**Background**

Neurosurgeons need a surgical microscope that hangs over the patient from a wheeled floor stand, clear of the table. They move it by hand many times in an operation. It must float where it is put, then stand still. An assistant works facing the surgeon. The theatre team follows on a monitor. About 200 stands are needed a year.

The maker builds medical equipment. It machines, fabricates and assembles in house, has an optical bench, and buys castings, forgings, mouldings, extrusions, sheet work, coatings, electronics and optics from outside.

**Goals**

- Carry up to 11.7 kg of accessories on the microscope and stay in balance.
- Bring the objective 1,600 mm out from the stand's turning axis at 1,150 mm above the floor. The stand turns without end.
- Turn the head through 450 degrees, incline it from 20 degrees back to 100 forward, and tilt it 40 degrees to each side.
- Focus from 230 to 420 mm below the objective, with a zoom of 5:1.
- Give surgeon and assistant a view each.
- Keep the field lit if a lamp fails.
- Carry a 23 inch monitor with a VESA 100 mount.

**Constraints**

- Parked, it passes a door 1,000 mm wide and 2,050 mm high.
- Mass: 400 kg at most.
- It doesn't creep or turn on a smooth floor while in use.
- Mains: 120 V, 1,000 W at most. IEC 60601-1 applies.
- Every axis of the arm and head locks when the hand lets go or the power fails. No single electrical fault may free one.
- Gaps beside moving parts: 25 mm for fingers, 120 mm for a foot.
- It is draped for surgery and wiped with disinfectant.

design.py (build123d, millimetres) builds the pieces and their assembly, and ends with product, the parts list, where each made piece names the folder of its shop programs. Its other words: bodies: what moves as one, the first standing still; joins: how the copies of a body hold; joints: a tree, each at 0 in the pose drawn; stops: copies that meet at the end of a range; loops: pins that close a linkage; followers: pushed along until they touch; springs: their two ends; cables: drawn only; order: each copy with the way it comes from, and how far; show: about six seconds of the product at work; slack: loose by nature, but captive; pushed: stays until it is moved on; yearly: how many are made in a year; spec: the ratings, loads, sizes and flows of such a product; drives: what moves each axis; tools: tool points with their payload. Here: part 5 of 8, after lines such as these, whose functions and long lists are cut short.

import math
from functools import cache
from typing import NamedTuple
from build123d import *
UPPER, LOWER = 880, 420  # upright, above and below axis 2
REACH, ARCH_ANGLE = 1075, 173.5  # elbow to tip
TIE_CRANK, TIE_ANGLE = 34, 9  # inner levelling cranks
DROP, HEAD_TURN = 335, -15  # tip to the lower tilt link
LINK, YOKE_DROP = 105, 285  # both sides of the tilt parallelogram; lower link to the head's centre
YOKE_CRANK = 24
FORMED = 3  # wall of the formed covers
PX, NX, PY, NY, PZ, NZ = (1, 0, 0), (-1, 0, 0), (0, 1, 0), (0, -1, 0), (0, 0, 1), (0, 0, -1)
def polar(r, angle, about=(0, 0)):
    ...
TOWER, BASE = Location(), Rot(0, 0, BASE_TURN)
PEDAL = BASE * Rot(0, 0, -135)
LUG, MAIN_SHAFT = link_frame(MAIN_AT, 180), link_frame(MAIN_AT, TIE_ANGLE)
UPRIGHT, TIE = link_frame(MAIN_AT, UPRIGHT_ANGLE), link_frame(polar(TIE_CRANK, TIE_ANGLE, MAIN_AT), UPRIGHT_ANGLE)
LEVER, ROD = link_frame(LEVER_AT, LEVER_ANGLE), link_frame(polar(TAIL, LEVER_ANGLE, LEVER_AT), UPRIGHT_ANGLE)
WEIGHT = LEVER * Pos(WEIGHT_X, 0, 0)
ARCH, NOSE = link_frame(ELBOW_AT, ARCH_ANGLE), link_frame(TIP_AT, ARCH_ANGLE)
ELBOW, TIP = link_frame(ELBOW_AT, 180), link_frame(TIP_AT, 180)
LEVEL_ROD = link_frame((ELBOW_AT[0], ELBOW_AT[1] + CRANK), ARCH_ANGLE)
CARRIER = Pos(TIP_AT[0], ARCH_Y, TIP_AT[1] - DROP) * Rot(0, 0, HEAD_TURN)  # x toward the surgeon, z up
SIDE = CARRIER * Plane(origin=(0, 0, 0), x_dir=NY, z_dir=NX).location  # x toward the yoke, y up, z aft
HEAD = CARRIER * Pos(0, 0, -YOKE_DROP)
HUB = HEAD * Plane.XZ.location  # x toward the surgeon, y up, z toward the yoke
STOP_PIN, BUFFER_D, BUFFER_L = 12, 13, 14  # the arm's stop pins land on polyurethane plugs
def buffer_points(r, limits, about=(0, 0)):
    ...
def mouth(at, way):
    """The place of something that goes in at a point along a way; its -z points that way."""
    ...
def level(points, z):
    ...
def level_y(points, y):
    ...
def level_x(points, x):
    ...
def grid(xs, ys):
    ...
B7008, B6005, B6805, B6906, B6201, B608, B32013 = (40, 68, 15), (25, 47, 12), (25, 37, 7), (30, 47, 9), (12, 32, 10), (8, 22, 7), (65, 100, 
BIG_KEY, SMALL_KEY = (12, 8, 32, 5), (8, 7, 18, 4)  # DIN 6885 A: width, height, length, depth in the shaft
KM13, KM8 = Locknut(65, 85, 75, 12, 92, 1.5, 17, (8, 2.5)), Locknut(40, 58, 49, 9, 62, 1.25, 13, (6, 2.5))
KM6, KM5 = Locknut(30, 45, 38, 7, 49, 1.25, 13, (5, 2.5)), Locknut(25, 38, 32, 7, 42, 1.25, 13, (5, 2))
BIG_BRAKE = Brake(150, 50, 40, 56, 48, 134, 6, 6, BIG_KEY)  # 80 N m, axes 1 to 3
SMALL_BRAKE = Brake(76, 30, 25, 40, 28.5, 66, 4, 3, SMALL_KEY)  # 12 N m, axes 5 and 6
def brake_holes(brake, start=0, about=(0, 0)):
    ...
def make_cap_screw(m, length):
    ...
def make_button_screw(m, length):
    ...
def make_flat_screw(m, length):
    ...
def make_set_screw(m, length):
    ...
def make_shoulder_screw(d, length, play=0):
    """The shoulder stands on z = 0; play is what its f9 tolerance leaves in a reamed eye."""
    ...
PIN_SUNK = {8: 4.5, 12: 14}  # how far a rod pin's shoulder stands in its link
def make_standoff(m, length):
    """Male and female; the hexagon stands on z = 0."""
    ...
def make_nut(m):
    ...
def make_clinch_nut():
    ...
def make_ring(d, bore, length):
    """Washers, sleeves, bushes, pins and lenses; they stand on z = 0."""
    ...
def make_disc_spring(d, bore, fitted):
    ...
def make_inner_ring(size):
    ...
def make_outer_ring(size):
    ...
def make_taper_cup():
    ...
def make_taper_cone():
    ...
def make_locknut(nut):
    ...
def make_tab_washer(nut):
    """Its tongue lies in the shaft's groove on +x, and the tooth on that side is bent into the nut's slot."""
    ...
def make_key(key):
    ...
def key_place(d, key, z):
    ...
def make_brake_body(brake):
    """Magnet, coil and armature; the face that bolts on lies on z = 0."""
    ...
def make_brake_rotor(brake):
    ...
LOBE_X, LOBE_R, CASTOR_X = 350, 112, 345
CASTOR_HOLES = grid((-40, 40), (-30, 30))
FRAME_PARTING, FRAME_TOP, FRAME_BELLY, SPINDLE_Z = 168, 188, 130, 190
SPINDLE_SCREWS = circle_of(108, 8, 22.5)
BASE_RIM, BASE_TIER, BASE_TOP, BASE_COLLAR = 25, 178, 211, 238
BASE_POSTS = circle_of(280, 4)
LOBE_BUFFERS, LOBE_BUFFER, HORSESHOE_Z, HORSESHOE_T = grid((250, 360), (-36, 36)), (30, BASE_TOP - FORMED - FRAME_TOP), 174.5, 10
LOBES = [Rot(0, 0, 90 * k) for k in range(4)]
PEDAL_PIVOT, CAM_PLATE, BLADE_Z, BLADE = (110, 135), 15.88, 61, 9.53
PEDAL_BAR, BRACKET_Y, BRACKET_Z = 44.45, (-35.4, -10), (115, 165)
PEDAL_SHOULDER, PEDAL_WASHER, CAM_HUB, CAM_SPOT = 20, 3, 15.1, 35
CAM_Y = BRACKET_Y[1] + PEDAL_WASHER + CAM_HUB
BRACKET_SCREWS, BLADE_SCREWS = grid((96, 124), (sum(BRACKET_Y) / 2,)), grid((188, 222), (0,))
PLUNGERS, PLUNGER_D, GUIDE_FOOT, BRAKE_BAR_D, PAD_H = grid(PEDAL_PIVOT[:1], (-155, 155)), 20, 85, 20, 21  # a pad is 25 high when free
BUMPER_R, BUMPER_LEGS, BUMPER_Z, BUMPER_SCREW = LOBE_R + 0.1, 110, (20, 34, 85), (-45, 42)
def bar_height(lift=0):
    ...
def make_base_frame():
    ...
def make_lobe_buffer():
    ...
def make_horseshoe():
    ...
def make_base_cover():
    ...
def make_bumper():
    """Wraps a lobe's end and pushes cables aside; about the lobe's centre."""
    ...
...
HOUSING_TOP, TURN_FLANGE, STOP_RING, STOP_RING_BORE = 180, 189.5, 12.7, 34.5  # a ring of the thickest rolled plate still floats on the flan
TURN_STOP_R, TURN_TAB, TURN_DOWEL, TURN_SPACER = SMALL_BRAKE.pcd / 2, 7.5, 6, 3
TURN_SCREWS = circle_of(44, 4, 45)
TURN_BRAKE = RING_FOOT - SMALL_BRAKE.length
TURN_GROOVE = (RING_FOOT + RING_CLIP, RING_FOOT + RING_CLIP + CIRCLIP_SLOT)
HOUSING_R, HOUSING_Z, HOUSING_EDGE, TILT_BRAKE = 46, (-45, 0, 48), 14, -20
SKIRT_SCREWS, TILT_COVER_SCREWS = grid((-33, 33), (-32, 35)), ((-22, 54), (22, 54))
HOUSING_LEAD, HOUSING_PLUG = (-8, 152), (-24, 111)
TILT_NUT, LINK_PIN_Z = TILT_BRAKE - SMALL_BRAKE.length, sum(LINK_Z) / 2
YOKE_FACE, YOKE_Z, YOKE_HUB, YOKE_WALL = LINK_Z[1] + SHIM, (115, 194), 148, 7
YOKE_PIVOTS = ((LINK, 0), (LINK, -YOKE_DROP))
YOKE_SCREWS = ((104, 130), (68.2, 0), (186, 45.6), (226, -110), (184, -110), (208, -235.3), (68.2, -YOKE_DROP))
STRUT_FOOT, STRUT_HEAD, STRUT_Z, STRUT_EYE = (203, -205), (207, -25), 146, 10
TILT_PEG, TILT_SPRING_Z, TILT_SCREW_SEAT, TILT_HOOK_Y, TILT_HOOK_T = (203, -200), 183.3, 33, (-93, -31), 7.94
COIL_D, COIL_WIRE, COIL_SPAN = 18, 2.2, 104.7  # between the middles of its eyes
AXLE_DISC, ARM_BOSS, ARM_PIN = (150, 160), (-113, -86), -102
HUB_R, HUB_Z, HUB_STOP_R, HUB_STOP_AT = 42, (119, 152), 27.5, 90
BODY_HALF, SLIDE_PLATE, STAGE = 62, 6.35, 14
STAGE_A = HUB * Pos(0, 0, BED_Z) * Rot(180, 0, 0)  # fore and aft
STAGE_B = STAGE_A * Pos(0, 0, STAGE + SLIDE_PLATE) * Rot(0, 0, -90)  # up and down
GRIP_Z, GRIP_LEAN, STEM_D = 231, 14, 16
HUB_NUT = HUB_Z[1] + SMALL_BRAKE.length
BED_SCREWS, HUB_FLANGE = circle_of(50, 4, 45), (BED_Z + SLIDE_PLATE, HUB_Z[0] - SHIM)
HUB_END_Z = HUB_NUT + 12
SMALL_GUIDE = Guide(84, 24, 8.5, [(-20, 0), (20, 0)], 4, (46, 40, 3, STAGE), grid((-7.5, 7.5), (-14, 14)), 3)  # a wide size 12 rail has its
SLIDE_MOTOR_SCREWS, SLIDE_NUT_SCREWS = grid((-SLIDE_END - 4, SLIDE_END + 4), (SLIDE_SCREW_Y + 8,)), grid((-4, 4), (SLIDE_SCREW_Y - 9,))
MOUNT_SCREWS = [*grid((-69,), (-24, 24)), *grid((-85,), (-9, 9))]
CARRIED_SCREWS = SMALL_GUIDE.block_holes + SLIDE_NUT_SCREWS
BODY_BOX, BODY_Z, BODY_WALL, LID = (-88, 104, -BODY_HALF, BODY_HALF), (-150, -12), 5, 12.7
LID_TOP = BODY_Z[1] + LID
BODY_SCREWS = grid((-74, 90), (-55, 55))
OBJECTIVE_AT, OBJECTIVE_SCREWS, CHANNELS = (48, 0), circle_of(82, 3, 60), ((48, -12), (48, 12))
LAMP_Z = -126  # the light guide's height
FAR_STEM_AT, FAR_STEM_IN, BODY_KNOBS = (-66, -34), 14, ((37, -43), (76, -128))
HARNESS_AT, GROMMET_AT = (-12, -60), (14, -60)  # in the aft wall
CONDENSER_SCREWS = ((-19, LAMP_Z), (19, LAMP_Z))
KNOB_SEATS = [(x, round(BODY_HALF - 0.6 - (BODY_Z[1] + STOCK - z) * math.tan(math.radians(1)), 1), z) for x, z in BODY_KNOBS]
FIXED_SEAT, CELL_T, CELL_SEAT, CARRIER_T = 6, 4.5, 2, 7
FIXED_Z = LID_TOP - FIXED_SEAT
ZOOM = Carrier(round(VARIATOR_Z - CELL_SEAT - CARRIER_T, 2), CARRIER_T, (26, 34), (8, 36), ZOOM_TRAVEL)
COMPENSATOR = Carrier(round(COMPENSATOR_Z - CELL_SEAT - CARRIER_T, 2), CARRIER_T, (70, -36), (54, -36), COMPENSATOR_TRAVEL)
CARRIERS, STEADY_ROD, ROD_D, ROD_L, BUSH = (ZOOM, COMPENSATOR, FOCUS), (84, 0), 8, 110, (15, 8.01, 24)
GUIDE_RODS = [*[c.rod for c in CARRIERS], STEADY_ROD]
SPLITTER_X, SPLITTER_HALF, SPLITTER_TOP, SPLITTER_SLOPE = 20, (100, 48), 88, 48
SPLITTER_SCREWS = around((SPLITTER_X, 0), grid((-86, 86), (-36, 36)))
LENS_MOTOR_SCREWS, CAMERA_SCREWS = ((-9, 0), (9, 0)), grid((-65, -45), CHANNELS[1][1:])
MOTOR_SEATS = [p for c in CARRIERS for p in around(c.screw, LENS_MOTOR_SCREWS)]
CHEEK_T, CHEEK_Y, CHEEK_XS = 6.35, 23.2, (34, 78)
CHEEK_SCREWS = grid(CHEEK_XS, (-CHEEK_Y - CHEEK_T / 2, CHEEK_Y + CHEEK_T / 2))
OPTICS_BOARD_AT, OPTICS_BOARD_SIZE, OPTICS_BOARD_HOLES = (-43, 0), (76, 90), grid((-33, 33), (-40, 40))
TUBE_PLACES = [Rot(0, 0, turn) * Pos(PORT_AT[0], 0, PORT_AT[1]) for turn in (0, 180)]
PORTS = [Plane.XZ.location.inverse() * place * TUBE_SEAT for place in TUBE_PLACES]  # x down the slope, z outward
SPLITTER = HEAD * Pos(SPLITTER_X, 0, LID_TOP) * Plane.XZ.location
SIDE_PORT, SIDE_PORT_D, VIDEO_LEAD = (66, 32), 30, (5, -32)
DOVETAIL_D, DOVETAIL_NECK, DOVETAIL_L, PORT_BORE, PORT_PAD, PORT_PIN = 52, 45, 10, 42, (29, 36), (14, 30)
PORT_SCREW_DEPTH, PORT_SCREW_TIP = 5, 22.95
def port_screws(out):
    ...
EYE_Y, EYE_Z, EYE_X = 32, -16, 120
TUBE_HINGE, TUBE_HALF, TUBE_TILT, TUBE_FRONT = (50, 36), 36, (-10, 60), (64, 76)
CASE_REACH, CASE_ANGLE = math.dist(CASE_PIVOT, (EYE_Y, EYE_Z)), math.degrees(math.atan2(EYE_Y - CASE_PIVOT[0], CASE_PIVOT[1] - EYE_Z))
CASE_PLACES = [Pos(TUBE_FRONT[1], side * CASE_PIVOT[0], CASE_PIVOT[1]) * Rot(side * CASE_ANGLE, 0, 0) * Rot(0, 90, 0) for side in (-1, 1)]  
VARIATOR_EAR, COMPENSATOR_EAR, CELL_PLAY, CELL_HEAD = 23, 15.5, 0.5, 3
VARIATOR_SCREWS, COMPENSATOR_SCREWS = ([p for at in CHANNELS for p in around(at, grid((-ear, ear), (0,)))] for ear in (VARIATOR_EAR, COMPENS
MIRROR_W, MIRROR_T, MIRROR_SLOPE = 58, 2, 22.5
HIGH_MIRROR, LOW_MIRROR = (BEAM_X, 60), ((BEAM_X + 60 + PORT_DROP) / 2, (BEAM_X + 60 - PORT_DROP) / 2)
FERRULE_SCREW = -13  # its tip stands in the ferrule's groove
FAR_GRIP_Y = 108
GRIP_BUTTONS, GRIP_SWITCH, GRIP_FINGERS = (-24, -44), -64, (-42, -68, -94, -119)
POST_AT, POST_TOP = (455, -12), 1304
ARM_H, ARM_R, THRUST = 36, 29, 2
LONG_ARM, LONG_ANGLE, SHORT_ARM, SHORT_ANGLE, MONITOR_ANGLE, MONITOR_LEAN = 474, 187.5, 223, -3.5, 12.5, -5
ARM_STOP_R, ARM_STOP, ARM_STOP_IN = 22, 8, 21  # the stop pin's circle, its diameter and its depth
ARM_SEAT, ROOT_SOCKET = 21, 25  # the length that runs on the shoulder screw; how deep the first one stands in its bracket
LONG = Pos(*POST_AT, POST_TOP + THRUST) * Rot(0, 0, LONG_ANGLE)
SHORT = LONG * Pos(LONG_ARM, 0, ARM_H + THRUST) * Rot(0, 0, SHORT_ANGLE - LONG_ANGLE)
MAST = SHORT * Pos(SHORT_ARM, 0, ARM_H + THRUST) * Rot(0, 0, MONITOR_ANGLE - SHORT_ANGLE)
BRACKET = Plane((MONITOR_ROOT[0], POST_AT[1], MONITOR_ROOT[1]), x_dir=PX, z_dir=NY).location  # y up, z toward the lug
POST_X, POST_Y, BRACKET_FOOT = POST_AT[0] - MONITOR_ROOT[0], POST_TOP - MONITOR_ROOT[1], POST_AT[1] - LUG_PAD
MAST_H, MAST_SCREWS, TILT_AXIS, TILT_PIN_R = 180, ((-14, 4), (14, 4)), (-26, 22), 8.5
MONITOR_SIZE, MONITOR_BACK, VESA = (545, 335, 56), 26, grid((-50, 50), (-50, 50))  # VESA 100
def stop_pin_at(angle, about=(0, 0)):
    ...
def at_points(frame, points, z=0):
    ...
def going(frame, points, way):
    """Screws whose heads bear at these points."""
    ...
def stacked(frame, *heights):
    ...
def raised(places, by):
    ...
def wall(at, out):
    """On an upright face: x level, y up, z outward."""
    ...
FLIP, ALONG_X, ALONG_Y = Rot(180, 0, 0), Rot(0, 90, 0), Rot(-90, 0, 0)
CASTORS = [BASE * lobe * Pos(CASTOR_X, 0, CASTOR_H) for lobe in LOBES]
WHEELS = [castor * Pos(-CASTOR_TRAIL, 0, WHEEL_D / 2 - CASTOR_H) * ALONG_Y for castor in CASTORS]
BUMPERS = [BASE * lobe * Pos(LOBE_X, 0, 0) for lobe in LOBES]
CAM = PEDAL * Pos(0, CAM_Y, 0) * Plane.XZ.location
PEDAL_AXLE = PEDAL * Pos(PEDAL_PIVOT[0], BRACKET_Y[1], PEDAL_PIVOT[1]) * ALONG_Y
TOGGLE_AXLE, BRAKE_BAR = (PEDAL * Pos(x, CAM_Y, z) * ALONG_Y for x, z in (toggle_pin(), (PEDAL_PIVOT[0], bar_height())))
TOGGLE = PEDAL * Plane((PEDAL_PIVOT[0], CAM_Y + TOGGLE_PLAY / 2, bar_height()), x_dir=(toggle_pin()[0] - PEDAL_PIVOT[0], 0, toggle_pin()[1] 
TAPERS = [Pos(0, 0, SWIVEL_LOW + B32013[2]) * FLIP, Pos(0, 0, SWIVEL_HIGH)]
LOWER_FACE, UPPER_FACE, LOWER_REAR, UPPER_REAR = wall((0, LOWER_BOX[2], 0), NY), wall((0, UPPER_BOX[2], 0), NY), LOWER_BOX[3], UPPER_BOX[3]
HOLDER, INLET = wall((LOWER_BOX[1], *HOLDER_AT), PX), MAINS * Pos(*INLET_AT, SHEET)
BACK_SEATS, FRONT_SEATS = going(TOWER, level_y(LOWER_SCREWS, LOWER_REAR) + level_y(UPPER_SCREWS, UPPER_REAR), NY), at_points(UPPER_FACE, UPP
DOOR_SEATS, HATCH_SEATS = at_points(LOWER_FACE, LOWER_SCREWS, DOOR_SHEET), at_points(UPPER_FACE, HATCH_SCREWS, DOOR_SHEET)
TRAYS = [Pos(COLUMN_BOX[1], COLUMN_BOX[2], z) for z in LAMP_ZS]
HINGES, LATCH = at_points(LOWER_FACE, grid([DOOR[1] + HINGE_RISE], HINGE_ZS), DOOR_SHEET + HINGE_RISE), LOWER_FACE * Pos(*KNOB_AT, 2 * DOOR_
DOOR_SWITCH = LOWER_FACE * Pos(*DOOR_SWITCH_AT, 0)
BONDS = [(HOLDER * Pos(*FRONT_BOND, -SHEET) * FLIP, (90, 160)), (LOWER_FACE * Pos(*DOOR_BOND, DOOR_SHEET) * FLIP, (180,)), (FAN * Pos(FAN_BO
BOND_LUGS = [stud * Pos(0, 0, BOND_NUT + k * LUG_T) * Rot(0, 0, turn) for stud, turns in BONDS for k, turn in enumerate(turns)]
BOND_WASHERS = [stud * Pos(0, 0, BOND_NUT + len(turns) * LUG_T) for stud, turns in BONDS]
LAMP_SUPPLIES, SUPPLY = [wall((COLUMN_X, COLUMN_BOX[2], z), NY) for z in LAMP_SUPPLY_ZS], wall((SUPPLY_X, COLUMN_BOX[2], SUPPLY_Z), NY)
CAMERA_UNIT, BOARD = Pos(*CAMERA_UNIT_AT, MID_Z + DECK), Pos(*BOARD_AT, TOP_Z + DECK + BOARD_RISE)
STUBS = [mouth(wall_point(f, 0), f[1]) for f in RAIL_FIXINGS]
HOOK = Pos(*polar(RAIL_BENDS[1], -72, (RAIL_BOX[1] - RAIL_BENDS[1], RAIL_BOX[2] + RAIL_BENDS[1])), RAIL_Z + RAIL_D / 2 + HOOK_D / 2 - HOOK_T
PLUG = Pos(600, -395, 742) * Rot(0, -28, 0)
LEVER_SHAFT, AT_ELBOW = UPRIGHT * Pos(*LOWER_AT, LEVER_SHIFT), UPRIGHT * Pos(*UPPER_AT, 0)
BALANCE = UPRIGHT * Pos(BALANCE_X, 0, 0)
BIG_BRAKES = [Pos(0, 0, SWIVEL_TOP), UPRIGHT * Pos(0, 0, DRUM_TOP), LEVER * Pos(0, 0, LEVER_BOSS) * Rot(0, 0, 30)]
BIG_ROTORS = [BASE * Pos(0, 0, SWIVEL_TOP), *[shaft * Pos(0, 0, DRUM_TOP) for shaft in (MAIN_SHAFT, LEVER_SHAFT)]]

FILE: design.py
SMALL_BRAKES = [SWIVEL * Rot(0, 0, 180 + HEAD_TURN) * FLIP, SIDE * Pos(0, 0, TILT_BRAKE) * Rot(0, 0, 30) * FLIP, HUB * Pos(0, 0, HUB_Z[1])]
SMALL_ROTORS = [CARRIER * Pos(0, 0, RING_FOOT) * FLIP, SIDE * Pos(0, 0, TILT_BRAKE) * FLIP, HUB * Pos(0, 0, HUB_Z[1])]
TIE_PINS = [MAIN_SHAFT * Pos(TIE_CRANK, 0, SHAFT_FLANGE), ELBOW * Pos(*TIE_PIN, ELBOW_DISC[0]) * FLIP]
TIE_RIB = TIE * Pos(*RIB_ENDS[0], TIE_Z) * Plane((0, 0, 0), x_dir=Vector(RIB_ENDS[1]) - Vector(RIB_ENDS[0])).location * ALONG_Y * Pos(0, 0, -RIB_T / 2)
WEIGHT_MOTOR = LEVER * Pos(BRACKET_XS[0] - BRACKET_T / 2, 0, SPINDLE_Y) * ALONG_X
BIG_EYES = [ROD * Pos(0, 0, ROD_FACE - SHIM) * FLIP, ROD * Pos(UPPER + LOWER, 0, ROD_FACE - SHIM) * Rot(0, 180, 0)]
SMALL_EYES = [LEVEL_ROD * Pos(0, 0, CRANK_Z[1] + SHIM), LEVEL_ROD * Pos(REACH, 0, CRANK_Z[1] + SHIM) * Rot(0, 0, 180)]
ROD_AXIS = ROD * Pos(0, 0, ROD_FACE - SHIM - BIG_EYE.width / 2) * ALONG_X * Rot(0, 0, 90)
LINK_PINS = [SIDE * Pos(0, LINK, HOUSING_Z[2]), SIDE * Pos(LINK, LINK, YOKE_FACE) * FLIP]
AXLES = at_points(SIDE, YOKE_PIVOTS)
YOKE_PINS = [axle * Pos(YOKE_CRANK, 0, AXLE_DISC[1]) for axle in AXLES]
STRUT = SIDE * Plane((*STRUT_FOOT, STRUT_Z), x_dir=PZ, z_dir=Vector(STRUT_HEAD) - Vector(STRUT_FOOT)).location
SPRING_POST = SIDE * Pos(*STRUT_HEAD, AXLE_DISC[1] + 0.25) * FLIP
TILT_SPRING = SIDE * Pos(TILT_PEG[0], TILT_PEG[1] - 4 + COIL_D / 2 - COIL_WIRE, TILT_SPRING_Z) * ALONG_Y
STAGES = [STAGE_A, STAGE_B]
MOUNT = STAGE_B * Pos(0, 0, STAGE)
PLATE_TOP = HEAD * Pos(0, 0, LID_TOP)
TUBES = [PLATE_TOP * Pos(SPLITTER_X, 0, 0) * place for place in TUBE_PLACES]
CASES = [tube_at * place for tube_at in TUBES for place in CASE_PLACES]
HARNESS, KNOBS = HEAD * mouth((BODY_BOX[0], *HARNESS_AT), PX), going(HEAD, KNOB_SEATS, NY)
CONDENSER_AT = HEAD * Pos(BODY_BOX[0], 0, LAMP_Z) * ALONG_X * Rot(0, 0, 90)
OPTICS_BOARD = HEAD * Pos(*OPTICS_BOARD_AT, BODY_Z[1] - 8) * FLIP
FAR_STEM_PLACE = HEAD * Pos(FAR_STEM_AT[0], BODY_HALF, FAR_STEM_AT[1]) * Rot(0, -GRIP_LEAN, 0) * Rot(0, 0, 180) * Plane.XZ.location
GRIPS = [HEAD * Pos(0, -GRIP_Z, 0) * Rot(0, -GRIP_LEAN, 0), HEAD * Pos(FAR_STEM_AT[0], FAR_GRIP_Y, FAR_STEM_AT[1]) * Rot(0, -GRIP_LEAN, 0)]
ARM_PIVOTS = [LONG, SHORT, MAST * Pos(0, 0, -THRUST) * FLIP]  # z = 0 is the face that runs
TILT_FOOT = MAST * Pos(0, 0, MAST_H)
TILT_PLATE = TILT_FOOT * Pos(0, *TILT_AXIS) * Rot(MONITOR_LEAN, 0, 0)
MONITOR = TILT_PLATE * wall((0, -MONITOR_BACK, 0), NY)
PLACES = {
    "Bumper": BUMPERS,
    "Bumper screw": [b * mouth((BUMPER_SCREW[0], side * (BUMPER_R + FORMED), BUMPER_SCREW[1]), (0, -side, 0)) for b in BUMPERS for side in (1, -1)],
    "Bumper nut": [b * mouth((BUMPER_SCREW[0], side * (LOBE_R - FORMED - 0.75), BUMPER_SCREW[1]), (0, side, 0)) for b in BUMPERS for side in (1, -1)],
    "Base spacer": at_points(BASE, BASE_POSTS, FRAME_TOP),
    "Lobe buffer": [p for lobe in LOBES for p in at_points(BASE * lobe, LOBE_BUFFERS, FRAME_TOP)],
    "Horseshoe": [BASE * lobe * Pos(0, 0, HORSESHOE_Z) for lobe in LOBES],
    "Cover washer": at_points(BASE, BASE_POSTS, BASE_TOP) + at_points(LEVER, BLUE_POSTS, BLUE_TOP),
    "Base cover screw": at_points(BASE, BASE_POSTS, BASE_TOP + 1),
    "Castor plate": CASTORS,
    "Castor fork": CASTORS,
    "Castor wheel": WHEELS,
    "Castor screw": [p for castor in CASTORS for p in going(castor, level(CASTOR_HOLES, -3), PZ)],
    "Pedal bracket screw": going(PEDAL, level(BRACKET_SCREWS, BRACKET_Z[0]), PZ),
    "Pedal screw": at_points(PEDAL, BLADE_SCREWS, BLADE_Z + BLADE),
    "Pedal axle": [PEDAL_AXLE],
    "Toggle screw": [TOGGLE_AXLE],
    "Plunger": at_points(PEDAL, PLUNGERS),
    "Floor pad": at_points(PEDAL, PLUNGERS),
    "Plunger screw": going(PEDAL, [(x + BRAKE_BAR_D / 2 + 7.98, y, bar_height()) for x, y in PLUNGERS], NX),
    "Spindle screw": at_points(BASE, SPINDLE_SCREWS, SPINDLE_FLANGE),
    "Swivel cone": TAPERS,
    "Swivel cup": TAPERS,
    "Swivel tab washer": [BASE * Pos(0, 0, SPINDLE_NUT)],
    "Arm brake": BIG_BRAKES,
    "Arm brake rotor": BIG_ROTORS,
    "Arm brake screw": [p for brake in BIG_BRAKES for p in at_points(brake, brake_holes(BIG_BRAKE), BIG_BRAKE.length)],
    "Arm key": [BASE * key_place(40, BIG_KEY, SPINDLE_KEY), *[shaft * key_place(40, BIG_KEY, PIVOT_KEY) for shaft in (MAIN_SHAFT, LEVER_SHAFT)]],
    "Earth bolt": going(TOWER, level([EARTH_AT], 265), PZ),
    "Earth bolt washer": [Pos(*EARTH_AT, FOOT_DECK)],
    "Earth bolt nut": [Pos(*EARTH_AT, FOOT_DECK + 1)],
    "Column screw": going(TOWER, level(COLUMN_SCREWS, 267), PZ),
    "Lug screw": at_points(TOWER, COLUMN_SCREWS, COLUMN_TOP + LUG_FLANGE),
    "Lug cap screw": going(LUG, level(LUG_CAP_SCREWS, LUG_Z[0] - PLATE), PZ),
    "Lower post": [Pos(x, y, FOOT_TOP) * Rot(0, 0, 180 * (y > SEAM_Y)) for x, y in LOWER_POSTS],
    "Upper post": [Pos(x, y, MID_Z + DECK) * Rot(0, 0, 180 * (y > SEAM_Y)) for x, y in UPPER_POSTS],
    "Foot screw": going(TOWER, level(LOWER_POSTS, 267), PZ),
    "Mid deck screw": at_points(TOWER, LOWER_POSTS, MID_Z + DECK),
    "Post screw": going(TOWER, level(UPPER_POSTS, MID_Z), PZ),
    "Top deck screw": at_points(TOWER, UPPER_POSTS, TOP_Z + DECK),
    "Plinth spacer": at_points(TOWER, PLINTH_POSTS, FOOT_DECK),
    "Plinth screw": at_points(TOWER, PLINTH_POSTS, PLINTH_TOP),
    "Mains panel screw": at_points(MAINS, [*MAINS_SCREWS[:2], BLANK_SCREW], 2 * SHEET) + at_points(MAINS, MAINS_SCREWS[2:], SHEET) + at_points(MAINS, [CORD_CLIP], 2.4),
    "Mains panel nut": going(MAINS, level([*MAINS_SCREWS, CORD_CLIP], -FORMED) + level([BLANK_SCREW], 0), PZ),
    "Inlet screw": at_points(INLET, INLET_SCREWS, 3),
    "Inlet nut": going(INLET, level(INLET_SCREWS, -SHEET), PZ),
    "Earth stud": [MAINS * Pos(*EARTH_STUD, SHEET)],
    "Earth washer": [MAINS * Pos(*EARTH_STUD, 0) * FLIP],
    "Earth nut": [MAINS * Pos(*EARTH_STUD, -1) * FLIP],
    "Bonding stud": [stud for stud, _ in BONDS],
    "Bonding lug": BOND_LUGS,
    "Bonding washer": BOND_WASHERS,
    "Bonding nut": raised([stud for stud, _ in BONDS], BOND_FLANGE) + raised(BOND_WASHERS, 0.5),
    "Fan screw": at_points(FAN, FAN_SCREWS, SHEET),
    "Duct screw": at_points(TOWER, DUCT_SCREWS, FOOT_DECK + 3),
    "Plenum screw": going(TOWER, level_x(PLENUM_SCREWS, PLENUM_X[0] + SHEET), NX),
    "Cabinet washer": BACK_SEATS + FRONT_SEATS + DOOR_SEATS + HATCH_SEATS,
    "Back screw": raised(BACK_SEATS, 0.8),
    "Front screw": raised(FRONT_SEATS, 0.8),
    "Door screw": raised(DOOR_SEATS, 0.8),
    "Door handle": at_points(LOWER_FACE, grid(HANDLE_XS, [HANDLE_Z]), DOOR_SHEET),
    "Handle screw": going(LOWER_FACE, level(HANDLE_SCREWS, 0), PZ),
    "Hinge pin": HINGES,
    "Hinge barrel": HINGES,
    "Latch nut": going(LATCH, [(0, 0, -DOOR_SHEET)], PZ),
    "Latch screw": going(LATCH, [(0, 0, LATCH_BACK - 3.05)], PZ),
    "Switch stud": going(DOOR_SWITCH, level(DOOR_SWITCH_STUDS, 0), PZ),
    "Switch nut": going(DOOR_SWITCH, level(DOOR_SWITCH_STUDS, -10), PZ),
    "Hatch nut": going(UPPER_FACE, level(HATCH_SCREWS, -SHEET), PZ),
    "Hatch screw": raised(HATCH_SEATS, 0.8),
    "Holder spacer": at_points(HOLDER, HOLDER_SCREWS),
    "Holder nut": going(HOLDER, level(HOLDER_SCREWS, -SHEET), PZ),
    "Holder screw": [*at_points(HOLDER, HOLDER_SCREWS[:2], HOLDER_DEPTH + DOOR_SHEET), *at_points(HOLDER, HOLDER_SCREWS[2:], HOLDER_DEPTH)],
    "Grommet": [hood_back(*MONITOR_LEAD)],
    "Foot switch socket": [hood_back(*at) for at in FOOT_SOCKETS],
    "Bezel screw": at_points(PANEL, PANEL_SCREWS, DOOR_SHEET),

    "Panel button": at_points(PANEL, PANEL_BUTTONS, DOOR_SHEET),
    "Short stub": [p for p, out in zip(STUBS, RAIL_OUTS) if out == RAIL_GAP],
    "Back stub": [p for p, out in zip(STUBS, RAIL_OUTS) if out == RAIL_BACK],
    "Long stub": [p for p, out in zip(STUBS, RAIL_OUTS) if out == RAIL_FRONT],
    "Rail screw": [p for stub in STUBS for p in going(stub, [(0, STUB_SPOT, -inside) for inside in STUB_SCREWS], NY)],
    "Hood screw": [mouth(wall_point(f, 0.07 - HOOD_LEAN, HOOD_SCREW_Z), f[1]) for f in HOOD_FIXINGS],
    "Rail plug": [mouth((RAIL_BOX[0], RAIL_ENDS[0], RAIL_Z), NY), mouth((RAIL_ENDS[1], RAIL_BOX[3], RAIL_Z), PX)],
    "Lamp module": TRAYS,
    "Lamp tray": TRAYS,
    "Tray screw": going(TOWER, level_x(TRAY_SCREWS, COLUMN_BOX[1] + TRAY_T), NX),
    "Changer screw": [p for tray in TRAYS for p in going(tray, level_x(grid(TRAY_YS, TRAY_ROWS[1:]), TRAY_W + CHANGER_EAR), NX)],
    "Lamp supply": LAMP_SUPPLIES,
    "Lamp screw": [tray * mouth(*level_y([LAMP_SCREW], -LAMP_TAB), PY) for tray in TRAYS],
    "Supply screw": [*[p for unit in LAMP_SUPPLIES for p in at_points(unit, LAMP_SUPPLY_EARS, 2)], *at_points(SUPPLY, SUPPLY_EARS, 2)],
    "Camera unit screw": at_points(CAMERA_UNIT, CAMERA_UNIT_EARS, 2),
    "Transformer screw": [Pos(*TRANSFORMER_AT, FOOT_DECK + TRANSFORMER_H)],
    "Limiter screw": at_points(TOWER, around(LIMITER_AT, LIMITER_EARS), FOOT_DECK + 2),
    "Board spacer": at_points(BOARD, BOARD_HOLES, -BOARD_RISE),
    "Board screw": at_points(BOARD, BOARD_HOLES, 1.6),
    "Pivot shaft": [MAIN_SHAFT, LEVER_SHAFT],
    "Main shaft screw": at_points(MAIN_SHAFT, SHAFT_SCREWS, SHAFT_FLANGE - 8.5),
    "Lever shaft screw": going(LEVER_SHAFT, level(SHAFT_SCREWS, LUG_FACE), PZ),
    "Swing bearing inner": stacked(UPRIGHT, SHAFT_SHOULDER, DRUM_TOP - B7008[2]),
    "Arm tab washer": [*[shaft * Pos(0, 0, PIVOT_NUT) for shaft in (MAIN_SHAFT, LEVER_SHAFT)], ELBOW * Pos(0, 0, ELBOW_NUT), BASE * Pos(0, 0, ROTOR_NUT)],
    "Cup screw": [UPRIGHT * mouth((*polar(CUP_R + CUP_WALL, a), CUP_SCREW_Z), way) for way, a in CUP_SCREWS],
    "Stop buffer": [*at_points(UPRIGHT, buffer_points(SWING_STOP_R, SWING_STOPS), HUB_END), *at_points(UPRIGHT, buffer_points(FOLD_STOP_R, FOLD_STOPS, LOWER_AT), UPRIGHT_FACE - BUFFER_L),
                    *at_points(ARCH, buffer_points(ARCH_STOP_R, ARCH_STOPS), ELBOW_NUT - BUFFER_L)],
    "Upright cover screw": going(UPRIGHT, level(UPPER_COVER_SCREWS + LOWER_COVER_SCREWS, RIM - PLATE), PZ),
    "Upright knob": at_points(UPRIGHT, [PARKED_SCREW], UPRIGHT_TOP),
    "Balance drive screw": at_points(UPRIGHT, DRIVE_SCREWS, UPRIGHT_TOP - DRIVE_WELL[1]),
    "Balance weight screw": going(BALANCE, level(SLUG_SCREWS, SLUG_SEAT), PZ),
    "End weight screw": going(UPRIGHT, level([LOWER_AT], 18), PZ),
    "Tie bush": at_points(TIE, [(0, 0), UPPER_AT], TIE_Z - 0.25),
    "Tie pin": raised(TIE_PINS, -TIE_PIN_IN),
    "Tie washer": raised(TIE_PINS, 24 - TIE_PIN_IN),
    "Tie screw": raised(TIE_PINS, 25.6 - TIE_PIN_IN),
    "Elbow bearing inner": stacked(AT_ELBOW, SHAFT_SHOULDER, UPRIGHT_FACE - B7008[2]),
    "Guard screw": going(ELBOW, level(GUARD_SCREWS, CRANK_Z[0] - GUARD_T), PZ),
    "Arch bearing inner": stacked(ARCH, UPRIGHT_FACE + ELBOW_SPACER, ELBOW_NUT - B7008[2]),
    "Lever bearing inner": stacked(LEVER, LEVER_Z, LEVER_BOSS - B7008[2]),
    "Load cell screw": at_points(LEVER, grid(CELL_XS, [0]), LEVER_BOSS + CELL_SIZE[3]),
    "Trim post": at_points(LEVER, BLUE_POSTS),
    "Trim post screw": going(LEVER, level(BLUE_POSTS, LEVER_BACK + 11), PZ),
    "Trim plate": stacked(LEVER, *[TRIM_SEAT + k * TRIM_PLATE for k in range(TRIM_PLATES)]),
    "Short trim plate": stacked(LEVER, *[POST_SEAT + k * SHORT_PLATE for k in range(SHORT_PLATES)]),
    "Trim nut": at_points(LEVER, BLUE_POSTS, TRIM_SEAT + TRIM_PLATES * TRIM_PLATE),
    "Lever cover screw": at_points(LEVER, BLUE_POSTS, BLUE_TOP + 1),
    "Screw bracket": at_points(LEVER, grid(BRACKET_XS, [0]), LEVER_FLOOR),
    "Bracket screw": going(LEVER, level(grid(BRACKET_XS, BRACKET_FEET), LEVER_BACK), PZ),
    "Weight motor screw": at_points(WEIGHT_MOTOR, MOTOR_SCREWS, BRACKET_T),
    "Weight rail": at_points(LEVER, grid([GUIDE_X], (-GUIDE_Y, GUIDE_Y)), RAIL_FACE),
    "Weight block": at_points(WEIGHT, grid([0], (-GUIDE_Y, GUIDE_Y)), RAIL_FACE),
    "Weight rail screw": [p for y in (-GUIDE_Y, GUIDE_Y) for p in at_points(LEVER, around((GUIDE_X, y), GUIDE_SCREWS), RAIL_FACE + 10)],
    "Carriage screw": at_points(WEIGHT, CARRIAGE_SCREWS, WEIGHT_Z[1] - 14.5),
    "Weight nut screw": at_points(WEIGHT, NUT_SCREWS, WEIGHT_Z[1] - 15),
    "Disc screw": going(WEIGHT, level(DISC_SCREWS, DISC_SEAT + DISC_T), NZ),
    "Weight bolt": going(WEIGHT, level(WEIGHT_BOLTS, WEIGHT_Z[0] + 13), PZ),
    "Trim screw": going(WEIGHT, level(TRIM_SCREWS, TRIM_Z + 6), PZ),
    "Big eye": BIG_EYES,
    "Big cap": [eye * Pos(0, 0, BIG_EYE.width) for eye in BIG_EYES],
    "Sleeve screw": going(ROD_AXIS, [(BIG_EYE.tube / 2 + 8, 0, z) for z in (265, 340)], NX),
    "Rod bearing inner": [p for eye in BIG_EYES for p in stacked(eye, 0, B6201[2] + BIG_EYE.gap)],
    "Rod spacer": [eye * Pos(0, 0, B6201[2]) for eye in BIG_EYES],
    "Rod pin": raised(BIG_EYES, -SHIM - PIN_SUNK[12]),
    "Rod washer": raised(BIG_EYES, 2 * B6201[2] + BIG_EYE.gap),
    "Rod shim": raised(BIG_EYES, -SHIM),
    "Small eye": SMALL_EYES,
    "Small cap": [eye * Pos(0, 0, SMALL_EYE.width) for eye in SMALL_EYES],
    "Levelling bearing inner": [p for eye in SMALL_EYES for p in stacked(eye, 0, B608[2] + SMALL_EYE.gap)],
    "Levelling spacer": [eye * Pos(0, 0, B608[2]) for eye in SMALL_EYES],
    "Levelling pin": raised(SMALL_EYES, -SHIM - PIN_SUNK[8]),
    "Levelling washer": raised(SMALL_EYES, 2 * B608[2] + SMALL_EYE.gap),
    "Levelling shim": raised(SMALL_EYES, -SHIM),
    "Socket screw": raised([frame * mouth(at, way) for frame, socket in ((ARCH, TAIL_SOCKET), (NOSE, NOSE_SOCKET)) for at, way in socket_screws(socket)], 0.15),
    "Tip keeper": [NOSE * Pos(0, -28.5, TIP_KEEPER_Z) * ALONG_Y],
    "Tip bearing inner": stacked(TIP, BLOCK_Z[0], TIP_NUT - B6005[2]),
    "Head tab washer": [NOSE * Pos(0, 0, TIP_NUT), SIDE * Pos(0, 0, TILT_NUT) * FLIP, HUB * Pos(0, 0, HUB_NUT)],
    "Rotation tab washer": [CARRIER * Pos(0, 0, RING_FOOT + RING_NUT)],
    "Rotation circlip": [CARRIER * Pos(0, 0, TURN_GROOVE[0])],
    "Ring screw": going(SWIVEL, level(RING_SCREWS, 9), PZ),
    "Rotation bearing inner": stacked(SWIVEL, 0, RING_BEARING),
    "Head brake": SMALL_BRAKES[1:],
    "Head brake rotor": SMALL_ROTORS[1:],
    "Head key": [frame * key_place(d, SMALL_KEY, z + 15) for frame, d, z in ((CARRIER, B6906[0], TURN_BRAKE), (SIDE, B6805[0], TILT_NUT), (HUB, B6805[0], HUB_Z[1]))],
    "Head brake screw": [p for brake in SMALL_BRAKES[:2] for p in at_points(brake, brake_holes(SMALL_BRAKE), SMALL_BRAKE.length)][1:],
    "Stop screw": at_points(SMALL_BRAKES[0], brake_holes(SMALL_BRAKE)[:1], SMALL_BRAKE.length + TURN_SPACER),
    "Rotation shaft screw": at_points(CARRIER, TURN_SCREWS, TURN_FLANGE - 5.5),
    "Skirt screw": going(SIDE, level_y(SKIRT_SCREWS, HOUSING_TOP + 4), NY),
    "Tilt cover screw": going(SIDE, level(TILT_COVER_SCREWS, HOUSING_Z[0] - 6), PZ),
    "Housing plug": going(SIDE, level([HOUSING_PLUG], HOUSING_Z[0]), PZ),
    "Tilt bearing inner": stacked(SIDE, TILT_BRAKE, HOUSING_Z[2] - B6805[2]),
    "Link pin": [SIDE * Pos(x, -27.5, LINK_PIN_Z) * ALONG_Y for x in (0, LINK)],
    "Link bearing inner": [pin * Pos(0, 0, SHIM) for pin in LINK_PINS],
    "Link screw": raised(LINK_PINS, 0.5),
    "Link washer": raised(LINK_PINS, SHIM + B6201[2]),
    "Link shim": [*LINK_PINS, TOGGLE_AXLE * Pos(0, 0, TOGGLE_SHOULDER - SHIM)],
    "Yoke screw": at_points(SIDE, YOKE_SCREWS, YOKE_Z[1] + PLATE),
    "Yoke bearing inner": [p for axle, z in zip(AXLES, (YOKE_FACE, YOKE_Z[0])) for p in stacked(axle, z, YOKE_HUB - B6805[2])],
    "Axle shim": [axle * Pos(0, 0, z - SHIM) for axle, z in zip(AXLES, (YOKE_FACE, YOKE_Z[0]))],
    "Yoke bush": raised(YOKE_PINS, 0.25),
    "Yoke pin": raised(YOKE_PINS, -10.5),
    "Yoke washer": raised(YOKE_PINS, 13.5),
    "Yoke pin screw": raised(YOKE_PINS, 14.7),
    "Spring post": [SPRING_POST],
    "Tilt screw": going(SIDE, [(TILT_PEG[0], TILT_SCREW_SEAT, TILT_SPRING_Z)], NY),
    "Inclination bearing inner": stacked(HUB, HUB_Z[0], HUB_Z[1] - B6805[2]),
    "Hub screw": at_points(HUB, brake_holes(SMALL_BRAKE), HUB_END_Z - 7),
    "Bed screw": at_points(STAGE_A, BED_SCREWS),
    "Slide rail": STAGES,
    "Slide block": STAGES,
    "Slide rail screw": [p for stage in STAGES for p in at_points(stage, SMALL_GUIDE.holes, 3.5)],
    "Slide motor": STAGES,
    "Slide nut": STAGES,
    "Slide motor screw": [p for stage in STAGES for p in at_points(stage, SLIDE_MOTOR_SCREWS, 10)],
    "Slide screw": [p for stage in STAGES for p in at_points(stage, CARRIED_SCREWS, STAGE + SLIDE_PLATE)],
    "Mount screw": going(MOUNT, level(MOUNT_SCREWS, 0), PZ),
    "Optics plate screw": at_points(HEAD, BODY_SCREWS, LID_TOP - 4.5),
    "Splitter screw": going(HEAD, level(SPLITTER_SCREWS, BODY_Z[1] + 4.5), PZ),
    "Port cap": [SPLITTER * mouth((*SIDE_PORT, side * SPLITTER_HALF[1]), (0, 0, -side)) for side in (1, -1)],
    "Tube body": TUBES,
    "Tube bracket": TUBES,
    "Prism case": CASES,
    "Eyepiece": [case * Pos(CASE_REACH, 0, EYE_X - TUBE_FRONT[1]) for case in CASES],
    "Tube screw": [SPLITTER * screw for screw in port_screws(PORT_SCREW_TIP)],
    "Tube pin": [SPLITTER * port * Pos(*PORT_PIN, -7) for port in PORTS],
    "Video grommet": going(SPLITTER, level_y([VIDEO_LEAD], SPLITTER_TOP - 0.45), NY),
    "Lead grommet": going(HEAD, level_x([GROMMET_AT], BODY_BOX[0]), PX),
    "Harness socket": [HARNESS],
    "Harness plug": raised([HARNESS], 12),
    "Guide rod": at_points(HEAD, GUIDE_RODS, LID_TOP - ROD_L),
    "Carrier bush": [HEAD * Pos(*c.rod, c.z - (BUSH[2] - c.thick) * (c is ZOOM)) for c in CARRIERS],
    "Lens motor screw": at_points(HEAD, MOTOR_SEATS, LID_TOP + 2),
    "Fixed lens": at_points(HEAD, CHANNELS, FIXED_Z),
    "Variator cell": at_points(HEAD, CHANNELS, ZOOM.z + CARRIER_T),
    "Compensator cell": at_points(HEAD, CHANNELS, COMPENSATOR.z + CARRIER_T),
    "Cell screw": going(HEAD, level(VARIATOR_SCREWS, ZOOM.z + CELL_HEAD) + level(COMPENSATOR_SCREWS, COMPENSATOR.z + CELL_HEAD), PZ),
    "Steady plunger": going(HEAD, [(STEADY_ROD[0], ROD_D / 2 + 0.5, c.z + CARRIER_T / 2) for c in (ZOOM, COMPENSATOR)], NY),
    "Zoom lens": at_points(HEAD, CHANNELS, ZOOM.z + CARRIER_T + CELL_SEAT),
    "Compensator lens": going(HEAD, level(CHANNELS, COMPENSATOR.z + CARRIER_T + CELL_SEAT), PZ),
    "Objective screw": going(HEAD, level(around(OBJECTIVE_AT, OBJECTIVE_SCREWS), BODY_Z[0] - 9), PZ),
    "Splitter cube": at_points(HEAD, CHANNELS, LID_TOP),
    "Mirror cheek": [PLATE_TOP * Pos(0, y, 0) * Plane.XZ.location for y in (-CHEEK_Y, CHEEK_Y + CHEEK_T)],
    "Cheek screw": going(HEAD, level(CHEEK_SCREWS, BODY_Z[1] + 4.5), PZ),
    "Folding mirror": [PLATE_TOP * Pos(x, 0, z) * Rot(0, slope, 0) for (x, z), slope in ((HIGH_MIRROR, 180 - MIRROR_SLOPE), (LOW_MIRROR, 0))],
    "Camera screw": going(HEAD, level(CAMERA_SCREWS, BODY_Z[1] + 4.5), PZ),
    "Condenser screw": going(CONDENSER_AT, level([(y, 0) for y, _ in CONDENSER_SCREWS], -5), PZ),
    "Optics board spacer": at_points(OPTICS_BOARD, OPTICS_BOARD_HOLES, -8),
    "Optics board screw": at_points(OPTICS_BOARD, OPTICS_BOARD_HOLES, 1.6),
    "Encoder": KNOBS,
    "Knob": KNOBS,
    "Ferrule screw": going(CONDENSER_AT, [(0, 14, FERRULE_SCREW)], NY),
    "Grip": GRIPS,
    "Grip screw": [grip * Pos(0, 0, 13) for grip in GRIPS],
    "Grip plug": [grip * mouth((0, side * 22, 0), (0, -side, 0)) for grip, side in zip(GRIPS, (-1, 1))],
    "Grip button": [grip * mouth((18, 0, z), NX) for grip in GRIPS for z in GRIP_BUTTONS],
    "Thumb switch": [grip * mouth((18, 0, GRIP_SWITCH), NX) for grip in GRIPS],
    "Monitor bracket screw": going(BRACKET, level(ROOT_SCREWS, BRACKET_FOOT - 22), PZ),
    "Root pivot": raised(ARM_PIVOTS[:1], -THRUST - ROOT_SOCKET),
    "Monitor pivot": raised(ARM_PIVOTS[1:], -THRUST),
    "Thrust washer": raised(ARM_PIVOTS, -THRUST),
    "Monitor bush": ARM_PIVOTS,
    "Monitor spring": [pivot * Pos(0, 0, ARM_SEAT) for pivot in ARM_PIVOTS],
    "Monitor stop": [Pos(*stop_pin_at(0, POST_AT), POST_TOP - ARM_STOP_IN), LONG * Pos(*stop_pin_at(0, (LONG_ARM, 0)), ARM_H - ARM_STOP_IN), MAST * Pos(*stop_pin_at(180), ARM_STOP_IN - 28)],
    "Tilt foot screw": at_points(TILT_FOOT, MAST_SCREWS, 8),
    "VESA screw": going(MONITOR, level(VESA, -3), PZ),
}
PLACES |= {
    **{f"{name} nut": raised(PLACES[f"{name} tab washer"], nut.thick) for name, nut in (("Swivel", KM13), ("Arm", KM8), ("Rotation", KM6), ("Head", KM5))},
    "Swing bearing outer": PLACES["Swing bearing inner"],
    "Steady pin": raised(PLACES["Steady plunger"], -0.5),
    "Elbow bearing outer": PLACES["Elbow bearing inner"],
    "Arch bearing outer": PLACES["Arch bearing inner"],
    "Lever bearing outer": PLACES["Lever bearing inner"],
    "Rod bearing outer": PLACES["Rod bearing inner"],
    "Levelling bearing outer": PLACES["Levelling bearing inner"],
    "Tip bearing outer": PLACES["Tip bearing inner"],
    "Rotation bearing outer": PLACES["Rotation bearing inner"],
    "Tilt bearing outer": PLACES["Tilt bearing inner"],
    "Link bearing outer": PLACES["Link bearing inner"],
    "Yoke bearing outer": PLACES["Yoke bearing inner"],
    "Inclination bearing outer": PLACES["Inclination bearing inner"],
}
# Small screws and nuts of one size are one line of the parts list, whatever they hold
STOCK_PARTS = {
    "Button screw M3x10": ("Bezel screw", "Skirt screw", "Yoke screw"),
    "Button screw M3x12": ("Tilt cover screw", "Condenser screw"),
    "Button screw M4x8": ("Latch screw", "Handle screw", "Hatch screw"),
    "Button screw M4x10": ("Mains panel screw", "Inlet screw", "Duct screw", "Plenum screw", "Back screw", "Front screw", "Cup screw"),
    "Button screw M4x12": ("Door screw", "Hood screw"),
    "Button screw M5x10": ("Base cover screw", "Lever cover screw", "Balance drive screw"),
    "Cap screw M3x6": ("Board screw", "Optics board screw"),
    "Cap screw M3x8": ("Lens motor screw", "Cell screw"),
    "Cap screw M4x10": ("Camera unit screw", "Limiter screw"),
    "Cap screw M4x16": ("Splitter screw", "Camera screw"),
    "Cap screw M6x20": ("Mid deck screw", "Top deck screw"),
    "Cap screw M8x40": ("Lever shaft screw", "Monitor bracket screw"),
    "Flat screw M5x12": ("Bracket screw", "Bed screw"),
    "Flat screw M5x20": ("Guard screw", "Disc screw"),
    "Nut M4": ("Bumper nut", "Mains panel nut", "Inlet nut", "Bonding nut"),
}
PLACES |= {part: [place for use in uses for place in PLACES[use]] for part, uses in STOCK_PARTS.items()}
STOCK_COPIES = {copy: f"{part}-{k}" for part, uses in STOCK_PARTS.items() for k, copy in enumerate((f"{use}-{n + 1}" for use in uses for n in range(len(PLACES[use]))), 1)}

if __name__ == "__main__":
    assembly = Compound(children=[
        BASE * make_base_frame(),  # Base frame-1

        BASE * make_base_cover(),  # Base cover-1
        *[place * make_bumper() for place in PLACES["Bumper"]],  # Bumper
        *[place * make_button_screw(4, 12) for place in PLACES["Bumper screw"]],  # Bumper screw
        *[place * make_nut(4) for place in PLACES["Nut M4"]],  # Nut M4
        *[place * make_standoff(5, 20) for place in PLACES["Base spacer"]],  # Base spacer
        *[place * make_lobe_buffer() for place in PLACES["Lobe buffer"]],  # Lobe buffer
        *[place * make_horseshoe() for place in PLACES["Horseshoe"]],  # Horseshoe
        *[place * make_ring(12, 5.1, 1) for place in PLACES["Cover washer"]],  # Cover washer
        *[place * make_button_screw(5, 10) for place in PLACES["Button screw M5x10"]],  # Button screw M5x10
        *[place * make_castor_plate() for place in PLACES["Castor plate"]],  # Castor plate
        *[place * make_castor_fork() for place in PLACES["Castor fork"]],  # Castor fork
        *[place * make_castor_wheel() for place in PLACES["Castor wheel"]],  # Castor wheel
        *[place * make_cap_screw(8, 25) for place in PLACES["Castor screw"]],  # Castor screw
        PEDAL * make_pedal_bracket(),  # Pedal bracket-1
        *[place * make_cap_screw(8, 65) for place in PLACES["Pedal bracket screw"]],  # Pedal bracket screw
        CAM * make_brake_cam(),  # Brake cam-1
        PEDAL * Pos(0, 0, BLADE_Z) * make_pedal(),  # Pedal-1
        *[place * make_button_screw(5, 16) for place in PLACES["Pedal screw"]],  # Pedal screw
        *[place * make_floor_pad() for place in PLACES["Floor pad"]],  # Floor pad
        *[place * make_plunger() for place in PLACES["Plunger"]],  # Plunger
        *[place * make_set_screw(6, 8) for place in PLACES["Plunger screw"]],  # Plunger screw
        BRAKE_BAR * Pos(0, 0, -CAM_Y - 175) * make_ring(BRAKE_BAR_D - 0.04, 0, 350),  # Plunger pin-1
        TOGGLE * make_toggle(),  # Toggle-1
        *[place * make_shoulder_screw(12, TOGGLE_SHOULDER, 0.05) for place in PLACES["Toggle screw"]],  # Toggle screw
        *[place * make_shoulder_screw(16, 20) for place in PLACES["Pedal axle"]],  # Pedal axle
        PEDAL_AXLE * make_ring(34, 16.2, PEDAL_WASHER),  # Pedal washer-1
        PEDAL_AXLE * Pos(0, 0, PEDAL_WASHER + CAM_HUB) * make_disc_spring(31.5, 16.3, PEDAL_SHOULDER - PEDAL_WASHER - CAM_HUB),  # Pedal spring-1
        BASE * make_spindle(),  # Spindle-1
        *[place * make_cap_screw(12, 35) for place in PLACES["Spindle screw"]],  # Spindle screw
        *[place * make_taper_cone() for place in PLACES["Swivel cone"]],  # Swivel cone
        *[place * make_taper_cup() for place in PLACES["Swivel cup"]],  # Swivel cup
        *[place * make_locknut(KM13) for place in PLACES["Swivel nut"]],  # Swivel nut
        *[place * make_tab_washer(KM13) for place in PLACES["Swivel tab washer"]],  # Swivel tab washer
        *[place * make_brake_body(BIG_BRAKE) for place in PLACES["Arm brake"]],  # Arm brake
        *[place * make_brake_rotor(BIG_BRAKE) for place in PLACES["Arm brake rotor"]],  # Arm brake rotor
        *[place * make_cap_screw(6, 60) for place in PLACES["Arm brake screw"]],  # Arm brake screw
        *[place * make_key(BIG_KEY) for place in PLACES["Arm key"]],  # Arm key
        TOWER * make_foot(),  # Foot-1
        *[place * make_cap_screw(6, 35) for place in PLACES["Earth bolt"]],  # Earth bolt
        *[place * make_ring(11, 6.4, 1) for place in PLACES["Earth bolt washer"]],  # Earth bolt washer
        *[place * make_nut(6) for place in PLACES["Earth bolt nut"]],  # Earth bolt nut
        TOWER * make_column(),  # Column-1
        *[place * make_cap_screw(10, 45) for place in PLACES["Column screw"]],  # Column screw
        LUG * make_lug(),  # Lug-1
        *[place * make_cap_screw(10, 40) for place in PLACES["Lug screw"]],  # Lug screw
        LUG * Pos(0, 0, LUG_Z[0] - PLATE) * make_lug_cap(),  # Lug cap-1
        *[place * make_flat_screw(3, 12) for place in PLACES["Lug cap screw"]],  # Lug cap screw
        *[place * make_lower_post() for place in PLACES["Lower post"]],  # Lower post
        *[place * make_upper_post() for place in PLACES["Upper post"]],  # Upper post
        *[place * make_cap_screw(6, 35) for place in PLACES["Foot screw"]],  # Foot screw
        Pos(0, 0, MID_Z) * make_mid_deck(),  # Mid deck-1
        Pos(0, 0, TOP_Z) * make_top_deck(),  # Top deck-1
        *[place * make_cap_screw(6, 20) for place in PLACES["Cap screw M6x20"]],  # Cap screw M6x20
        *[place * make_flat_screw(6, 20) for place in PLACES["Post screw"]],  # Post screw
        TOWER * make_plinth(),  # Plinth-1
        *[place * make_standoff(5, 102) for place in PLACES["Plinth spacer"]],  # Plinth spacer
        *[place * make_button_screw(5, 10) for place in PLACES["Plinth screw"]],  # Plinth screw
        MAINS * make_mains_panel(),  # Mains panel-1
        MAINS * Pos(0, 0, SHEET) * make_blanking_plate(),  # Blanking plate-1
        MAINS * Pos(*CORD_CLIP, 0) * make_cord_clip(),  # Cord clip-1
        *[place * make_button_screw(4, 10) for place in PLACES["Button screw M4x10"]],  # Button screw M4x10
        INLET * make_inlet(),  # Inlet-1
        *[place * make_button_screw(5, 16) for place in PLACES["Earth stud"]],  # Earth stud
        *[place * make_ring(10, 5.3, 1) for place in PLACES["Earth washer"]],  # Earth washer
        *[place * make_nut(5) for place in PLACES["Earth nut"]],  # Earth nut
        *[place * make_weld_stud() for place in PLACES["Bonding stud"]],  # Bonding stud
        *[place * make_ring_lug() for place in PLACES["Bonding lug"]],  # Bonding lug
        *[place * make_ring(8, 4.3, 0.5) for place in PLACES["Bonding washer"]],  # Bonding washer
        MAINS * Pos(*SWITCH_AT, SHEET) * make_mains_switch(),  # Mains switch-1
        INLET * make_cord_socket(),  # Cord socket-1
        PLUG * make_cord_plug(),  # Cord plug-1
        FAN * make_fan_plate(),  # Fan plate-1
        FAN * Pos(0, 0, -FORMED) * make_fan(),  # Fan-1
        *[place * make_button_screw(4, 16) for place in PLACES["Fan screw"]],  # Fan screw
        TOWER * make_fan_duct(),  # Fan duct-1
        TOWER * make_plenum(),  # Plenum-1
        cabinet_place(LOWER_BOX) * make_lower_front(),  # Lower front-1
        cabinet_place(LOWER_BOX, True) * make_lower_back(),  # Lower back-1
        cabinet_place(UPPER_BOX) * make_upper_front(),  # Upper front-1
        cabinet_place(UPPER_BOX, True) * make_upper_back(),  # Upper back-1
        *[place * make_ring(8, 4.3, 0.8) for place in PLACES["Cabinet washer"]],  # Cabinet washer
        LOWER_FACE * make_front_panel(),  # Front panel-1
        LOWER_FACE * Pos(0, 0, DOOR_SHEET) * make_lamp_door(),  # Lamp door-1
        *[place * make_hinge_pin() for place in PLACES["Hinge pin"]],  # Hinge pin
        *[place * make_hinge_barrel() for place in PLACES["Hinge barrel"]],  # Hinge barrel
        DOOR_SWITCH * make_door_switch(),  # Door switch-1
        *[place * make_ring(3, 0, 15) for place in PLACES["Switch stud"]],  # Switch stud
        *[place * make_nut(3) for place in PLACES["Switch nut"]],  # Switch nut
        *[place * make_button_screw(4, 12) for place in PLACES["Button screw M4x12"]],  # Button screw M4x12
        *[place * make_door_handle() for place in PLACES["Door handle"]],  # Door handle
        LATCH * make_door_knob(),  # Door knob-1
        LATCH * make_latch_housing(),  # Latch housing-1
        *[place * make_latch_nut() for place in PLACES["Latch nut"]],  # Latch nut
        LATCH * make_latch_cam(),  # Latch cam-1
        *[place * make_button_screw(4, 8) for place in PLACES["Button screw M4x8"]],  # Button screw M4x8
        UPPER_FACE * make_hatch(),  # Hatch-1
        *[place * make_clinch_nut() for place in PLACES["Hatch nut"]],  # Hatch nut
        HOLDER * make_switch_holder(),  # Switch holder-1
        HOLDER * Pos(0, 0, HOLDER_DEPTH) * make_switch_hanger(),  # Switch hanger-1
        *[place * make_standoff(5, 34) for place in PLACES["Holder spacer"]],  # Holder spacer
        *[place * make_nut(5) for place in PLACES["Holder nut"]],  # Holder nut
        *[place * make_button_screw(5, 12) for place in PLACES["Holder screw"]],  # Holder screw
        TOWER * make_hood(),  # Hood-1
        make_drip_tray(),  # Drip tray-1
        *[place * make_grommet(GROMMET_D, 11) for place in PLACES["Grommet"]],  # Grommet
        *[place * make_round_socket() for place in PLACES["Foot switch socket"]],  # Foot switch socket
        PANEL * make_bezel(),  # Bezel-1
        PANEL * make_touch_screen(),  # Touch screen-1
        *[place * make_button_screw(3, 10) for place in PLACES["Button screw M3x10"]],  # Button screw M3x10
        *[place * make_push_button() for place in PLACES["Panel button"]],  # Panel button
        TOWER * make_rail(),  # Rail-1
        *[place * make_short_stub() for place in PLACES["Short stub"]],  # Short stub
        *[place * make_back_stub() for place in PLACES["Back stub"]],  # Back stub
        *[place * make_long_stub() for place in PLACES["Long stub"]],  # Long stub
        *[place * make_cap_screw(8, 25) for place in PLACES["Rail screw"]],  # Rail screw
        *[place * make_rail_plug() for place in PLACES["Rail plug"]],  # Rail plug
        HOOK * make_cord_hook(),  # Cord hook-1
        *[place * make_lamp_module() for place in PLACES["Lamp module"]],  # Lamp module
        *[place * make_lamp_supply() for place in PLACES["Lamp supply"]],  # Lamp supply
        SUPPLY * make_supply(),  # Supply-1
        CAMERA_UNIT * make_camera_unit(),  # Camera unit-1
        *[place * make_thumb_screw(4, 8) for place in PLACES["Lamp screw"]],  # Lamp screw
        *[place * make_lamp_tray() for place in PLACES["Lamp tray"]],  # Lamp tray
        *[place * make_flat_screw(4, 10) for place in PLACES["Tray screw"]],  # Tray screw
        TRAYS[0] * make_lamp_changer(),  # Lamp changer-1
        *[place * make_cap_screw(4, 6) for place in PLACES["Changer screw"]],  # Changer screw
        *[place * make_cap_screw(4, 8) for place in PLACES["Supply screw"]],  # Supply screw
        *[place * make_cap_screw(4, 10) for place in PLACES["Cap screw M4x10"]],  # Cap screw M4x10
        Pos(*TRANSFORMER_AT, FOOT_DECK) * make_transformer(),  # Transformer-1
        *[place * make_cap_screw(8, 110) for place in PLACES["Transformer screw"]],  # Transformer screw
        Pos(*LIMITER_AT, FOOT_DECK) * make_inrush_limiter(),  # Inrush limiter-1
        BOARD * make_controller_board(),  # Controller board-1
        *[place * make_standoff(3, 10) for place in PLACES["Board spacer"]],  # Board spacer
        *[place * make_cap_screw(3, 6) for place in PLACES["Cap screw M3x6"]],  # Cap screw M3x6
        *[place * make_pivot_shaft() for place in PLACES["Pivot shaft"]],  # Pivot shaft
        *[place * make_cap_screw(8, 35) for place in PLACES["Main shaft screw"]],  # Main shaft screw
        *[place * make_cap_screw(8, 40) for place in PLACES["Cap screw M8x40"]],  # Cap screw M8x40
        MAIN_SHAFT * Pos(-SWING_STOP_R, 0, LUG_FACE) * make_ring(STOP_PIN, 0, 60),  # Swing stop-1
        *[place * make_ring(BUFFER_D, 0, BUFFER_L) for place in PLACES["Stop buffer"]],  # Stop buffer
        UPRIGHT * make_upright(),  # Upright-1
        *[place * make_inner_ring(B7008) for place in PLACES["Swing bearing inner"]],  # Swing bearing inner
        *[place * make_outer_ring(B7008) for place in PLACES["Swing bearing outer"]],  # Swing bearing outer
